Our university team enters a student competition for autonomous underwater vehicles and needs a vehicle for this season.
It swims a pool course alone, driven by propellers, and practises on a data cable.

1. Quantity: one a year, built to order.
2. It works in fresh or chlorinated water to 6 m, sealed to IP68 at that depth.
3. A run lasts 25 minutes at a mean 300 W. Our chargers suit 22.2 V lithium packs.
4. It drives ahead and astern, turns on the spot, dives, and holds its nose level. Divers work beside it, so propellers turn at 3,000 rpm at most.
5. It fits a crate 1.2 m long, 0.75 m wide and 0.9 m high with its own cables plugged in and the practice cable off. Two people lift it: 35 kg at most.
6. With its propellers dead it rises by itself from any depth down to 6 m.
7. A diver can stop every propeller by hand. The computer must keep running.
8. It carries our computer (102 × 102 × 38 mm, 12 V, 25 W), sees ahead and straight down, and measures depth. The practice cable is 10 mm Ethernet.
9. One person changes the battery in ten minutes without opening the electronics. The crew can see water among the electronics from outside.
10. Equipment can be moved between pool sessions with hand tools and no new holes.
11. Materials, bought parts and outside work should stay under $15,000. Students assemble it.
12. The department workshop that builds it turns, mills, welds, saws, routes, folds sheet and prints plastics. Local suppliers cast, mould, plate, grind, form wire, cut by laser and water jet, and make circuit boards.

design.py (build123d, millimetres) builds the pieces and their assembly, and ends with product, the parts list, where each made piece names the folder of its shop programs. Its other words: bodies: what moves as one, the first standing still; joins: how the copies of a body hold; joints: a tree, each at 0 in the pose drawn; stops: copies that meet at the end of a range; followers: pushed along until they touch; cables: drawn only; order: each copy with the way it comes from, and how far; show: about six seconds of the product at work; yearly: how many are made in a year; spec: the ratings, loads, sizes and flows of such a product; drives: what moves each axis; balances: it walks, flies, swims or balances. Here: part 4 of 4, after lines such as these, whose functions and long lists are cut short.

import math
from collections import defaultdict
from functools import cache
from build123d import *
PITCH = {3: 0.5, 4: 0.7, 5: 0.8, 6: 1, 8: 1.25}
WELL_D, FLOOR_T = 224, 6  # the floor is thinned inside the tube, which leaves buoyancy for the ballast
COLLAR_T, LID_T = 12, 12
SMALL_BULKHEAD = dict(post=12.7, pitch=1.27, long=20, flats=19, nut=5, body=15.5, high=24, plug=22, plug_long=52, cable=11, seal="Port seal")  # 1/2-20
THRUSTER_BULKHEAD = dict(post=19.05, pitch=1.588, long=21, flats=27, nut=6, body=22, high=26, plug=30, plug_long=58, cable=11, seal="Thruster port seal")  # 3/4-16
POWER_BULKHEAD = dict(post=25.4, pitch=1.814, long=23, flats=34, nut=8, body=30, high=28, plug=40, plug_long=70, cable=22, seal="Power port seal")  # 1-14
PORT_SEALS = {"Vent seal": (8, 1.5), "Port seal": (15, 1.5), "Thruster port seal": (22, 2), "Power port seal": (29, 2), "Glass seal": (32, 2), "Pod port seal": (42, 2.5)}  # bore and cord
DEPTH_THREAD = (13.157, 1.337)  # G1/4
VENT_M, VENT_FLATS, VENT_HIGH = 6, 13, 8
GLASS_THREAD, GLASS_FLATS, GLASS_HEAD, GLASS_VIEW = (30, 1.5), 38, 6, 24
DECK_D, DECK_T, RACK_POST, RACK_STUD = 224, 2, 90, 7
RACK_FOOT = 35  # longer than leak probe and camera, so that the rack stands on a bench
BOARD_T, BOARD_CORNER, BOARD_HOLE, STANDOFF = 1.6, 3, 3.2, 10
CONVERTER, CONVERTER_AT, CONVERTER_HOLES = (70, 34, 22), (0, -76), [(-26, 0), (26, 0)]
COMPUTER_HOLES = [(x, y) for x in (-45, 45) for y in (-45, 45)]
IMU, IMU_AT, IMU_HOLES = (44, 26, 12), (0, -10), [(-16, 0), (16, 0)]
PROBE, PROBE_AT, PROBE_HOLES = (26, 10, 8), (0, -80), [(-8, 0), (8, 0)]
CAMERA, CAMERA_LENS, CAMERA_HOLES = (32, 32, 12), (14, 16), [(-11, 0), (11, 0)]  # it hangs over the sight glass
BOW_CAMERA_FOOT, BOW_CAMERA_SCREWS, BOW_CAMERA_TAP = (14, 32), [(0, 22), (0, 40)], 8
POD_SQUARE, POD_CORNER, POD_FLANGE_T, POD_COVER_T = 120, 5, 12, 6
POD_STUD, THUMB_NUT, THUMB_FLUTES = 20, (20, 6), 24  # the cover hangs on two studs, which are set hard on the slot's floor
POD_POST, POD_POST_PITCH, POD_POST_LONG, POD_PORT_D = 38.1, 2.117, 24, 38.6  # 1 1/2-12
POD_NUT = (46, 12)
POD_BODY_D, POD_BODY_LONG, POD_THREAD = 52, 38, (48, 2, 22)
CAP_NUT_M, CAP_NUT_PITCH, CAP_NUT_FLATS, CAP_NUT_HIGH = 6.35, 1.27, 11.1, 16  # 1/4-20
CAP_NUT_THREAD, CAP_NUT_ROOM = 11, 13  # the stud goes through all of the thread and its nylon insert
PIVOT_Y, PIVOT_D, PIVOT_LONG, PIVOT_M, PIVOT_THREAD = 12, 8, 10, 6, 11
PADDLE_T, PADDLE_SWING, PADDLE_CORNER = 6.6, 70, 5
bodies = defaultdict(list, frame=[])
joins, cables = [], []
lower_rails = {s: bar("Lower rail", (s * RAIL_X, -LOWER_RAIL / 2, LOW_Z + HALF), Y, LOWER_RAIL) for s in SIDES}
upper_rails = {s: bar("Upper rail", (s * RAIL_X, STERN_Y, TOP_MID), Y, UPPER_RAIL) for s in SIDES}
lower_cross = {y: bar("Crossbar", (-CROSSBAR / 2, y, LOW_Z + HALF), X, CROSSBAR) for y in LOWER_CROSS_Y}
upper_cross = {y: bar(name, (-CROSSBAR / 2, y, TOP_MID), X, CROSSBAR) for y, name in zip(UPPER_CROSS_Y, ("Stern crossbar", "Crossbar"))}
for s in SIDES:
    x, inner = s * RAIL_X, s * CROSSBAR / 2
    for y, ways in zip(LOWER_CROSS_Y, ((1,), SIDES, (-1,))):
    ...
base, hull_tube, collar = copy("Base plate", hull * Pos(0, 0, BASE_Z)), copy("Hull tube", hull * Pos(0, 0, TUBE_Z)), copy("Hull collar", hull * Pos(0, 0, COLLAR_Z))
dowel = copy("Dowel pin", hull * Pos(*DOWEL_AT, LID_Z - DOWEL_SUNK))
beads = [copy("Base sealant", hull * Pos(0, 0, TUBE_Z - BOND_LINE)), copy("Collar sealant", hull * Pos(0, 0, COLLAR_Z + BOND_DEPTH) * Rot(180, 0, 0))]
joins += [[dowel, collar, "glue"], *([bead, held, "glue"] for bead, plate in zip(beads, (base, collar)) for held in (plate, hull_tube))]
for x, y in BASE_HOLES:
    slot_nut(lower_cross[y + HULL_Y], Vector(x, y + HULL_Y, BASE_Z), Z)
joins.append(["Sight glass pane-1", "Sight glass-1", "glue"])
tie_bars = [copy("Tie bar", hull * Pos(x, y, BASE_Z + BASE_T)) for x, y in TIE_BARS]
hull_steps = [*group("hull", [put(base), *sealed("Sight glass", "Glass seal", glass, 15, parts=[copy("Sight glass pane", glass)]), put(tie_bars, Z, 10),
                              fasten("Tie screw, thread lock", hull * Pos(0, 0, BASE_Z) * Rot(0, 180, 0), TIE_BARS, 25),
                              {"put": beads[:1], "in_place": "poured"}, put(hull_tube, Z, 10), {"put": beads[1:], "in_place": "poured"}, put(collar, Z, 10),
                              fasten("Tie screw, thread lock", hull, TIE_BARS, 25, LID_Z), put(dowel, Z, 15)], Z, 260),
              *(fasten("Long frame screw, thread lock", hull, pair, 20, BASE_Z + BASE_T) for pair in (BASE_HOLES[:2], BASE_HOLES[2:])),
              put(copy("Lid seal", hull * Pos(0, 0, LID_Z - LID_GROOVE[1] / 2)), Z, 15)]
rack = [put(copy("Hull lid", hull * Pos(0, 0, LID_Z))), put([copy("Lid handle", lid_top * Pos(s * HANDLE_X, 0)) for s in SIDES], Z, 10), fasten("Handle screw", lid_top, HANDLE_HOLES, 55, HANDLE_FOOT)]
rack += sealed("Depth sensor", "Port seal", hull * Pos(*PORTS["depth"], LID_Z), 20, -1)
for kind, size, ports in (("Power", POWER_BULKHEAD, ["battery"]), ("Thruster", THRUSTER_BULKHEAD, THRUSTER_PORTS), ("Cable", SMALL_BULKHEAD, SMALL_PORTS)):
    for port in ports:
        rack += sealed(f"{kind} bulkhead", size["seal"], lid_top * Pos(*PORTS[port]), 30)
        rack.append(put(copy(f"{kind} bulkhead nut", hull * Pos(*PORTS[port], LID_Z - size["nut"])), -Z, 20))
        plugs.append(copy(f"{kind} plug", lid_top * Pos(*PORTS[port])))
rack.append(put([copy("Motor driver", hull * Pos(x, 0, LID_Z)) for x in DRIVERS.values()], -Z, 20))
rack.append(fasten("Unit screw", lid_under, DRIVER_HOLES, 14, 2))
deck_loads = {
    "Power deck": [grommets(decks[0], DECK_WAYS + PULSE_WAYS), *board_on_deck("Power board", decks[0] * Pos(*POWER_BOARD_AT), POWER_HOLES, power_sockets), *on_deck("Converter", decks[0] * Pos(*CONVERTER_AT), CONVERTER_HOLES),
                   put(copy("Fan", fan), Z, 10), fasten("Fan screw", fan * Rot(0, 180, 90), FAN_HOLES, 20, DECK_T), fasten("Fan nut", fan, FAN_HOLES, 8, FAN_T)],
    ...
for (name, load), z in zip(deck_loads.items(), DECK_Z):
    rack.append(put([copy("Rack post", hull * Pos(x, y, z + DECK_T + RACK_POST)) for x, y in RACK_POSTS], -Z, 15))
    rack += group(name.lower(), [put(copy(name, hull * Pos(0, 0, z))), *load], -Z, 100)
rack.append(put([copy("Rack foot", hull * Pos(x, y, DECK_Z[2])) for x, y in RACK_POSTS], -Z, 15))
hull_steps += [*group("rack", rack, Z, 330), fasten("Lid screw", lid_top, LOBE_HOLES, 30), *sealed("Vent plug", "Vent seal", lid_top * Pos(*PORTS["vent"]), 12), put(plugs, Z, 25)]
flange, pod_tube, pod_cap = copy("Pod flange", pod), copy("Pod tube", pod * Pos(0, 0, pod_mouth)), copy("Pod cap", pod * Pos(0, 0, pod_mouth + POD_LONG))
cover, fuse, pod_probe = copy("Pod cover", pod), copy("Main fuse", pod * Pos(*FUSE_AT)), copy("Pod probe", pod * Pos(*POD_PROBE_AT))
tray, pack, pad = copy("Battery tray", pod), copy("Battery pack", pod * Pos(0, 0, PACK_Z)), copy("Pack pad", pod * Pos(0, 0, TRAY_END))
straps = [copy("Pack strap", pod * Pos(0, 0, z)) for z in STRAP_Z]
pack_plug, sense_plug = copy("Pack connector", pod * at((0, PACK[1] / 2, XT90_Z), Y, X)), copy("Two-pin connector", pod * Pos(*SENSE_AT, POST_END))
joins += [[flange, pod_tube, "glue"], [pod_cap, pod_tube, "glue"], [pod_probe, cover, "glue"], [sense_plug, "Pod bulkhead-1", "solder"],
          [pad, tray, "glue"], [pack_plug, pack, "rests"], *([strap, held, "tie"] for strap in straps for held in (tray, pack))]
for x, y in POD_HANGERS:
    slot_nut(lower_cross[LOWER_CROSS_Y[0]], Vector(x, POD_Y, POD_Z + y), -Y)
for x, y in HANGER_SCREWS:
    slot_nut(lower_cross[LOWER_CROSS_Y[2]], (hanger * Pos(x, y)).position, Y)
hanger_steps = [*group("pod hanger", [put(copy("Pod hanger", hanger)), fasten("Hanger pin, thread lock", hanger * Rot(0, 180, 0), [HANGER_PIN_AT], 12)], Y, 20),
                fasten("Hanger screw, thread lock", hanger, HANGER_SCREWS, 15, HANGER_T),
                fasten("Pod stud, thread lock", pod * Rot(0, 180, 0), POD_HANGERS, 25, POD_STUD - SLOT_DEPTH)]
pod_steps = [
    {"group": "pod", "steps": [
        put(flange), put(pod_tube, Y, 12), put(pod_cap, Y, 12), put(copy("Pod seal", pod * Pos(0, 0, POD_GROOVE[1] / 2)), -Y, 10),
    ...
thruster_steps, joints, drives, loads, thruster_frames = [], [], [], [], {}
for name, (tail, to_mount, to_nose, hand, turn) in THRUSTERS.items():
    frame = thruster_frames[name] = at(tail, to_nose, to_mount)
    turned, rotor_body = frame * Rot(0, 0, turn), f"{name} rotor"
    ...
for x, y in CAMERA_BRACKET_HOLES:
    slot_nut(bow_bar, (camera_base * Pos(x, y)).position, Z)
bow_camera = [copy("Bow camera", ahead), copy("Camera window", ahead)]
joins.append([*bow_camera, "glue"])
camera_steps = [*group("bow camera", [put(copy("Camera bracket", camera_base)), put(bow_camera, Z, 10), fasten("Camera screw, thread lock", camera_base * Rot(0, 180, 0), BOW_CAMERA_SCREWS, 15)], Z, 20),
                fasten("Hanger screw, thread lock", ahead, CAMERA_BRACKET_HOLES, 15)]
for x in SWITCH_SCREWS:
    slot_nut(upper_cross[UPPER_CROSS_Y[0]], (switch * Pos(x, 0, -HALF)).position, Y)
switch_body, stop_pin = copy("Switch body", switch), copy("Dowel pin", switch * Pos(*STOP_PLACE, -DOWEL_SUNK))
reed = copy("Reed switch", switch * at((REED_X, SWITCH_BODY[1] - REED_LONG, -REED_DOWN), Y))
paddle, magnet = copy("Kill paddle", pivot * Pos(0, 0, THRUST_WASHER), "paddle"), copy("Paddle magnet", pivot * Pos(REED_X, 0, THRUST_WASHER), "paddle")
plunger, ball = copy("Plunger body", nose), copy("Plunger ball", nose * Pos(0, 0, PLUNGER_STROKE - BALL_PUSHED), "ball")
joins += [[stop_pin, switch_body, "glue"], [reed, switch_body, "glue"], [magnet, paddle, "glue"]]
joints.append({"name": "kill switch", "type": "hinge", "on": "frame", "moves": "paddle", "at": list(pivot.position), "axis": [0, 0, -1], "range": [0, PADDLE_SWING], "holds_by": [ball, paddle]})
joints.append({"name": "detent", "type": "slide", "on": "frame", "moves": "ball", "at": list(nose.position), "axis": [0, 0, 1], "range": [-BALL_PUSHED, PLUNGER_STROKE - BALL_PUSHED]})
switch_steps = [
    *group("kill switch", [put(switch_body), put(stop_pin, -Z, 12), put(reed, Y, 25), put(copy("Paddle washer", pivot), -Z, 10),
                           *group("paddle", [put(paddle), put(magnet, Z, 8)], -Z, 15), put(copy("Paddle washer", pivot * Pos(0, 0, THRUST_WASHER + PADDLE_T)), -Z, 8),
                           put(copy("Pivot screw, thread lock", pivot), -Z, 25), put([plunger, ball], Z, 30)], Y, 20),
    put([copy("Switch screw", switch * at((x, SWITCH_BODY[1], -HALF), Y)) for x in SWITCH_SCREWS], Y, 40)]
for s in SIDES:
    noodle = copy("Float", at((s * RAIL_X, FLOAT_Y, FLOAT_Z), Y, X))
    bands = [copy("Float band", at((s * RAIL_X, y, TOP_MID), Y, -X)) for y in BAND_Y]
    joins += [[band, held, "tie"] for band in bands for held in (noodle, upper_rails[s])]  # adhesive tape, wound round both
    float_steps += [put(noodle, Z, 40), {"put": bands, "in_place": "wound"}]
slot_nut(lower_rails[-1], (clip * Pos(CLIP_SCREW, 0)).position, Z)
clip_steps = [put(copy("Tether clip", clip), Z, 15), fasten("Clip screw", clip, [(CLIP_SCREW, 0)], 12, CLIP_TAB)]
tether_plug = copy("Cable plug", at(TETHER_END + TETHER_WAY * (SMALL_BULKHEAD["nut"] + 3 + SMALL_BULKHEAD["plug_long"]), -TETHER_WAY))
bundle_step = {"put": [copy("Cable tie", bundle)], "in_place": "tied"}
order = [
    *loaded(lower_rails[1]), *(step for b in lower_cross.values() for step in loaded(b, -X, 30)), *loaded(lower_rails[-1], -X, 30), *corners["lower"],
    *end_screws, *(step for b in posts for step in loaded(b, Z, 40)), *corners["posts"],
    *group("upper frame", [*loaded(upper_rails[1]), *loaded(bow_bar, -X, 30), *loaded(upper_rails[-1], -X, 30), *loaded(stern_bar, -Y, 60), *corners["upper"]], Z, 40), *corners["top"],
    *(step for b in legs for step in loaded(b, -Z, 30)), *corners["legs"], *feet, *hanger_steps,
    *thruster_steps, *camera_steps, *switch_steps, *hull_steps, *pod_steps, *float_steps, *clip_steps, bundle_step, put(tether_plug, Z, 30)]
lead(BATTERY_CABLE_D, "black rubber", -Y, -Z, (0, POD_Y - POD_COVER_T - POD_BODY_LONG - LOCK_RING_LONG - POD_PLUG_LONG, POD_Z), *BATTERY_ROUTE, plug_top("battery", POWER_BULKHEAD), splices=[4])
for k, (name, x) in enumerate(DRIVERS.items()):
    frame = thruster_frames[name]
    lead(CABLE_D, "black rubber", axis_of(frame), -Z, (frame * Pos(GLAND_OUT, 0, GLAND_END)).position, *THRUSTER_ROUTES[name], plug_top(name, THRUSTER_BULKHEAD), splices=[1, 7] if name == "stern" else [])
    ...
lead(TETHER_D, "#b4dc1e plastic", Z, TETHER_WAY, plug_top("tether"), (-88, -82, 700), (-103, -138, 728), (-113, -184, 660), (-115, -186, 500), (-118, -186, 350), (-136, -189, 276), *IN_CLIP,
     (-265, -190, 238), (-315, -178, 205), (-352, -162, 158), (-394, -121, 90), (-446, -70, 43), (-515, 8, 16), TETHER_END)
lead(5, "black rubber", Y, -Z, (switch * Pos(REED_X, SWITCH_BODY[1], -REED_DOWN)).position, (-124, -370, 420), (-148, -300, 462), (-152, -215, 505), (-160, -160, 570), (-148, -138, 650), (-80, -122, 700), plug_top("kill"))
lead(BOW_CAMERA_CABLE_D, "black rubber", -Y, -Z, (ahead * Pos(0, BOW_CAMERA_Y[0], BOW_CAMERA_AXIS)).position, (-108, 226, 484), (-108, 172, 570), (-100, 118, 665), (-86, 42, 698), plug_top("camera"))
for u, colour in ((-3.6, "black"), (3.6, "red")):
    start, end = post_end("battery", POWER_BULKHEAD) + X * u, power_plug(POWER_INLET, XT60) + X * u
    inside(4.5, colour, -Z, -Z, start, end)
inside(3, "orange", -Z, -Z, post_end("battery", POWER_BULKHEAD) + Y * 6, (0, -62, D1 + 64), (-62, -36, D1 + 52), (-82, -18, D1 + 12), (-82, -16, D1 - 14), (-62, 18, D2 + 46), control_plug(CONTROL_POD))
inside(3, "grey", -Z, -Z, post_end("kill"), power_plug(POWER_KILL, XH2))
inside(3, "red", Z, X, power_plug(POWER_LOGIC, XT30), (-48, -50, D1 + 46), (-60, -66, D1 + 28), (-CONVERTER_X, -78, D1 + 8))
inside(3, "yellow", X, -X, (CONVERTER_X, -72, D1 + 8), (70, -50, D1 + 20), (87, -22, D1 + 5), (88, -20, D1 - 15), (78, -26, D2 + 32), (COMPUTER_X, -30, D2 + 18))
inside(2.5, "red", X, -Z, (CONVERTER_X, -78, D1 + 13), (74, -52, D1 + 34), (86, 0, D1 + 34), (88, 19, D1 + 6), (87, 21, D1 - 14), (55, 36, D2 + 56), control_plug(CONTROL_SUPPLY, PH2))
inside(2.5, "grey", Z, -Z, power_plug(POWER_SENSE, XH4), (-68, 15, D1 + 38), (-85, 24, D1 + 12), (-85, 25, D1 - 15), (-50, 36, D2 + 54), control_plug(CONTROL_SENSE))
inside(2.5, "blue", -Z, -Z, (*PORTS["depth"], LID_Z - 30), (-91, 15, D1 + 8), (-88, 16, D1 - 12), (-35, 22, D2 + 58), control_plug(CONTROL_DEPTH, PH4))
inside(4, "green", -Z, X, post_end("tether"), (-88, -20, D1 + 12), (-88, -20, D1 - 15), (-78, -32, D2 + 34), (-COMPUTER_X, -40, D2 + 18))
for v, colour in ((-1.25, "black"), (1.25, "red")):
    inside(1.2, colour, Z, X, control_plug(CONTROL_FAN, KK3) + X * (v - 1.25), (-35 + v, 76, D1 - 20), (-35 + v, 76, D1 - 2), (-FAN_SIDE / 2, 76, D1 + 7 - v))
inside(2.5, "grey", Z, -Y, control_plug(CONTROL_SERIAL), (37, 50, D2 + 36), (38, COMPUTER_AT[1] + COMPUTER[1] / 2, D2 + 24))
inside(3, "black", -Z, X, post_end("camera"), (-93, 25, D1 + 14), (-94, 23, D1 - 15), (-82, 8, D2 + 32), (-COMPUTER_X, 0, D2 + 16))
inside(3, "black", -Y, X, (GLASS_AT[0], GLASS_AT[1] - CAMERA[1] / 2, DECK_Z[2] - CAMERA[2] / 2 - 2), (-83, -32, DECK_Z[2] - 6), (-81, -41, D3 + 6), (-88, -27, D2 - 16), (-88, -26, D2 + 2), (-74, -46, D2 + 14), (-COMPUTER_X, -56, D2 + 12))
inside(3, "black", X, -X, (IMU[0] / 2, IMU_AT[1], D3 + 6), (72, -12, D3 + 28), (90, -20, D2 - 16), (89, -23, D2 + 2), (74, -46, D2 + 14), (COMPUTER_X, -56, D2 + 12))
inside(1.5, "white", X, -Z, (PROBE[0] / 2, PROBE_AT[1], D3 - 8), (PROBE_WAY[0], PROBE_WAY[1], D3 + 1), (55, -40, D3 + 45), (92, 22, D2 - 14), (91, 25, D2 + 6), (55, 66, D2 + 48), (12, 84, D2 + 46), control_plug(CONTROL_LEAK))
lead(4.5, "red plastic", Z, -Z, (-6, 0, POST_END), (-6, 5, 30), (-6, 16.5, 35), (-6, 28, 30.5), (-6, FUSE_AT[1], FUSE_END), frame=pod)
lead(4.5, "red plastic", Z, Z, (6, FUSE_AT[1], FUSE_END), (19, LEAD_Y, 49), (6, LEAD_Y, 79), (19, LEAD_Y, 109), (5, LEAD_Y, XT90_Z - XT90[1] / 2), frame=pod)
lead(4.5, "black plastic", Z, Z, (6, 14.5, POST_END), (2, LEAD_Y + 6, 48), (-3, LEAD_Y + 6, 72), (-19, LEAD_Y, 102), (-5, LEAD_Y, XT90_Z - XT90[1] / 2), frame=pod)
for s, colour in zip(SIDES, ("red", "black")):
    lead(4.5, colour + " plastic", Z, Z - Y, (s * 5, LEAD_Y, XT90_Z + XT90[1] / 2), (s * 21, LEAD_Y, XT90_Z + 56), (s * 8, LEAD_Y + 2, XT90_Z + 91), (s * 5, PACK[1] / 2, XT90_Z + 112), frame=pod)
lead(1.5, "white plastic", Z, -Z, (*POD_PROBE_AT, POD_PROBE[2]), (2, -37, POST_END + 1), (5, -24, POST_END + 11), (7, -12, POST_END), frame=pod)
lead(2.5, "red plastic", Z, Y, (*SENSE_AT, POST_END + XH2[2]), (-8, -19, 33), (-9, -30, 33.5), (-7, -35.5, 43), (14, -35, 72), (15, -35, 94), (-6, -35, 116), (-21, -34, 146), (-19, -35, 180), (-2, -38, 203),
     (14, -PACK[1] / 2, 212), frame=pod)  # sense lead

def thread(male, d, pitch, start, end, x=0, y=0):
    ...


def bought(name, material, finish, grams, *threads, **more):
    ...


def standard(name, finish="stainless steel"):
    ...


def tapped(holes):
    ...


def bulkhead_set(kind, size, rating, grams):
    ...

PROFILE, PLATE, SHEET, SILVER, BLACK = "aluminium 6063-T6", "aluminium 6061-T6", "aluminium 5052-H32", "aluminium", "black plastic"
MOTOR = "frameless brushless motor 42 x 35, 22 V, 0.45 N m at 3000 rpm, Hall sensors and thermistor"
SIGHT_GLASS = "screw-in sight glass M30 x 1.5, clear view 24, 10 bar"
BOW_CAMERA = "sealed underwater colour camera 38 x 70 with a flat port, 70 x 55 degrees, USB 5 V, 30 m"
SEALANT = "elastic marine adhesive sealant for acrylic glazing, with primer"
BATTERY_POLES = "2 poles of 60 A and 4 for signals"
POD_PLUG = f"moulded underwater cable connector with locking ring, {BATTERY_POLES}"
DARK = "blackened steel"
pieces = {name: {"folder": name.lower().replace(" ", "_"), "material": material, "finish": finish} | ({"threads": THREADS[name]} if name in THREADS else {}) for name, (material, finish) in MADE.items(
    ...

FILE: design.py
    "Pivot screw, thread lock": bought("shoulder screw 8 x 10, M6, stainless", "stainless steel 316", "stainless steel", 11.5, thread(True, PIVOT_M, PITCH[PIVOT_M], 0, -PIVOT_THREAD)),
    "Reed switch": bought("potted reed switch 6 x 19, normally open, closes at 2 mT, 48 V 0.5 A", "ABS", BLACK, 3),
    "Float band": bought("black waterproof cloth tape, 50 mm", "PVC", BLACK, 7, flexible=True),
    "Base sealant": bought(SEALANT, "polyurethane rubber", "black rubber", 19), "Collar sealant": bought(SEALANT, "polyurethane rubber", "black rubber", 13),

    "Lid seal": bought("O-ring 279 x 3.53, AS568-276, NBR 70", "rubber NBR", "black rubber", 11), "Pod seal": bought("O-ring 101.3 x 2.62, AS568-155, NBR 70", "rubber NBR", "black rubber", 2.2),
    "Joint seal": bought("O-ring 42 x 1.5, NBR 70", "rubber NBR", "black rubber", 0.3), "Cartridge seal": bought("O-ring 19 x 1.5, NBR 70", "rubber NBR", "black rubber", 0.14),
    "Penetrator seal": bought("O-ring 8.5 x 1.5, NBR 70", "rubber NBR", "black rubber", 0.07),
    **{name: {"bought": f"ORING {bore}x{cord}", "material": "rubber NBR"} for name, (bore, cord) in PORT_SEALS.items()},
    "Lip seal": bought("pressure rotary shaft seal 8 x 16 x 5 with a short, backed lip, 5 bar at 3000 rpm, FKM, stainless spring", "rubber FKM", "black rubber", 1.6),
    "Depth sensor": bought("pressure sensor G1/4, 0 to 2 bar, 5 V, I2C", "stainless steel 316", "stainless steel", 48, thread(True, *DEPTH_THREAD, 0, LID_T)),
    "Vent plug": bought("vent screw plug M6 with relief valve, opens at 0.1 bar", "stainless steel 316", "stainless steel", 9, thread(True, VENT_M, PITCH[VENT_M], 0, -POD_COVER_T)),
    **bulkhead_set("Power", POWER_BULKHEAD, BATTERY_POLES, (150, 28, 85)), **bulkhead_set("Cable", SMALL_BULKHEAD, "8 poles, 13 A", (36, 7, 20)),
    **bulkhead_set("Thruster", THRUSTER_BULKHEAD, "3 poles of 15 A and 7 for signals", (80, 16, 42)),
    "Sight glass": bought(SIGHT_GLASS, "aluminium", SILVER, 15, thread(True, *GLASS_THREAD, 0, -FLOOR_T)), "Sight glass pane": bought(SIGHT_GLASS, "glass", "clear", 5.6),
    "Lid handle": bought("bridge handle, 117 between centres, for M5 screws", "PA6-GF30", BLACK, 65),
    "Motor driver": bought("reversible brushless speed controller 24 V, settable speed limit, current limit 7 A and 12 A peak, Hall and thermistor inputs", "aluminium and FR4", "blue plastic", 38),
    **{name: bought(f"male-female hexagon standoff M4 x {long} + 7, aluminium", "aluminium 6061-T6", SILVER, grams, thread(True, 4, PITCH[4], 0, RACK_STUD), thread(False, 4, PITCH[4], -long, 10 - long))
       for name, long, grams in (("Rack post", RACK_POST, 13), ("Rack foot", RACK_FOOT, 5))},
    "Board standoff": bought("hexagon standoff M3 x 10, brass", "brass", "brass", 1.6, thread(False, 3, PITCH[3], 0, STANDOFF)),
    "Battery connector": bought("XT60 connector, board half and plug, 60 A", "nylon and brass", "yellow plastic", 7), "Driver connector": bought("XT30 connector, board half and plug, 30 A", "nylon and brass", "yellow plastic", 2),
    "Two-pin connector": bought("JST XH connector, 2 pins, header and plug, 3 A", "nylon and brass", "white plastic", 0.5), "Four-pin connector": bought("JST XH connector, 4 pins, header and plug, 3 A", "nylon and brass", "white plastic", 0.9),
    "Supply connector": bought("JST PH connector, 2 pins, header and plug, 2 A", "nylon and brass", "white plastic", 0.3), "Depth connector": bought("JST PH connector, 4 pins, header and plug, 2 A", "nylon and brass", "white plastic", 0.5),
    "Fan connector": bought("Molex KK 254 fan connector, 3 pins, keyed header and plug, 4 A", "nylon and brass", "white plastic", 0.8),
    "Converter": bought("isolated DC-DC converter 24 V to 12 V 5 A and 5 V 2 A", "aluminium", "dark grey paint", 95, *tapped(CONVERTER_HOLES)),
    "Fan": bought("axial fan 40 x 40 x 10, 5 V 0.9 W, 11 m3/h", "PBT", BLACK, 17), "Fan screw": standard("ISO7380 M3x16"), "Fan nut": standard("ISO10511 M3"),
    "Grommet": bought("rubber grommet for a 30 mm hole, 30 x 24, 2 mm panel", "rubber", "black rubber", 4.2),
    "Computer": bought("dual-core computer 102 x 102 with heat sink, 12 V 25 W", "aluminium", "dark grey paint", 420, *tapped(COMPUTER_HOLES)),
    "Inertial unit": bought("inertial measurement unit with compass, USB 5 V", "aluminium", "red paint", 20, *tapped(IMU_HOLES)),
    "Leak probe": bought("two-wire leak probe, 5 V", "ABS", "white plastic", 4, *tapped(PROBE_HOLES)),
    "Camera": bought("colour camera with lens, USB 5 V", "aluminium", BLACK, 42, *tapped(CAMERA_HOLES)),
    "Bow camera": bought(BOW_CAMERA, "anodised aluminium", "black anodised", 115, *(thread(False, 5, PITCH[5], 0, BOW_CAMERA_TAP, x, y) for x, y in BOW_CAMERA_SCREWS)),
    "Camera window": bought(BOW_CAMERA, "glass", "clear", 6), "Camera screw, thread lock": standard("ISO7380 M5x12", DARK),
    "Battery pack": bought("wrapped lithium polymer battery 22.2 V 16 Ah with protection and thermistor", "lithium polymer", "#1c2422 plastic", 2150),
    "Pack pad": bought("self-adhesive foam pad 50 x 44 x 20", "EPDM foam", "black rubber", 6),
    "Pack strap": bought("hook-and-loop battery strap 20 x 300", "nylon webbing", BLACK, 5, flexible=True),
    "Pack connector": bought("XT90-S anti-spark connector, both halves, 90 A", "nylon and brass", "yellow plastic", 15),
    "Pod probe": bought("self-adhesive two-wire leak probe, 5 V", "ABS", "white plastic", 0.4),
    "Thumb nut": bought("flat knurled thumb nut M6, 20 x 6, with a nylon patch", "stainless steel 316", "stainless steel", 13, thread(False, 6, PITCH[6], 0, THUMB_NUT[1])),
    "Main fuse": bought("low-profile JCASE fuse 50 A, 58 V, in its screw-down holder", "nylon and copper", BLACK, 14),
    "Pod bulkhead": bought(f"underwater battery bulkhead connector with a flat on its post, {BATTERY_POLES}", "brass contacts in glass epoxy", BLACK, 260, thread(True, POD_POST, POD_POST_PITCH, -2, -POD_POST_LONG),
                           thread(True, *POD_THREAD[:2], POD_BODY_LONG, POD_BODY_LONG + POD_THREAD[2])),
    "Pod bulkhead nut": bought("thin self-locking bulkhead nut, 38.1 mm", "stainless steel 316", "stainless steel", 66, thread(False, POD_POST, POD_POST_PITCH, 0, POD_NUT[1])),
    "Pod plug ring": bought(POD_PLUG, "stainless steel 316", "stainless steel", 420, thread(False, *POD_THREAD[:2], 0, POD_THREAD[2])), "Pod plug": bought(POD_PLUG, "brass contacts in polyurethane", BLACK, 480),
    "Stator": bought(MOTOR, "laminated steel and copper", "copper", 240), "Rotor": bought(MOTOR, "steel and neodymium magnets", "nickel", 88),
    "Bearing inner ring": {"bought": "BEARING 608"}, "Bearing outer ring": {"bought": "BEARING 608"},
    "Preload spring": bought("wave spring washer for bearing 608, 21.6 x 17.8 x 0.3, 30 N", "spring steel", "bright steel", 0.28, flexible=True),
    "Retaining ring": bought("single-turn retaining ring for a 42 mm bore, 0.8 thick", "stainless spring steel 302", "stainless steel", 1.8, flexible=True),
    "Lead bush": bought("silicone cable bush 3 x 4.5, 5 long", "silicone", "black rubber", 0.05),
    "Cap nut": bought("self-locking cap nut 1/4-20 with nylon insert, 11.1 across flats", "stainless steel 316", "stainless steel", 7, thread(False, CAP_NUT_M, CAP_NUT_PITCH, 0, CAP_NUT_THREAD)),
    "Tether clip": bought("P-clip 10 mm, band 15 wide, rubber-lined stainless steel, M6", "stainless steel 316", "stainless steel", 8),
    "Cable tie": bought("cable tie 3.6 x 140, black nylon, 180 N", "PA6", BLACK, 0.5, flexible=True),
    "Penetrator": bought("moulded right-angle penetrator for 8 mm cable, with O-ring spigot and solder terminals, 15 A", "polyurethane and brass", BLACK, 8),
}
SPINS = {"right thruster": 1, "left thruster": -1, "stern thruster": 1, "bow thruster": -1}  # the way that pushes toward each nose


def thrust(seconds, *turns):
    return {"move": {joint: 360 * way * n for (joint, way), n in zip(SPINS.items(), turns)}, "seconds": seconds, "steady": True}


product = {
    "name": "Student competition AUV (autonomous underwater vehicle)",
    "yearly": 1,
    "pieces": pieces,
    "bodies": dict(bodies),
    "joins": joins,
    "joints": joints,
    "stops": [{"joint": "kill switch", "at": angle, "between": [paddle, stop_pin]} for angle in (0, PADDLE_SWING)],
    "followers": [{"joint": "detent", "between": [ball, paddle], "toward": -1}],
    "drives": drives,
    "balances": True,  # it swims; in the water its buoyancy keeps it upright
    "cables": cables,
    "order": order,
    "show": [thrust(1.2, 0, 0, -3, -3), thrust(1.6, 4, 4, -5, -5), thrust(1.2, 7, 1, -6, -6), thrust(1.2, 8, 2, -3, -3),
             {"move": {"kill switch": PADDLE_SWING}, "seconds": 0.6}, {"move": {"kill switch": 0}, "seconds": 0.6}],
    "spec": {"grams": 30000, "volts": 22.2, "watts": 300, "run_hours": 0.42, "depth_m": 6, "ip": 68, "rpm": 3000, "loads": loads},
}
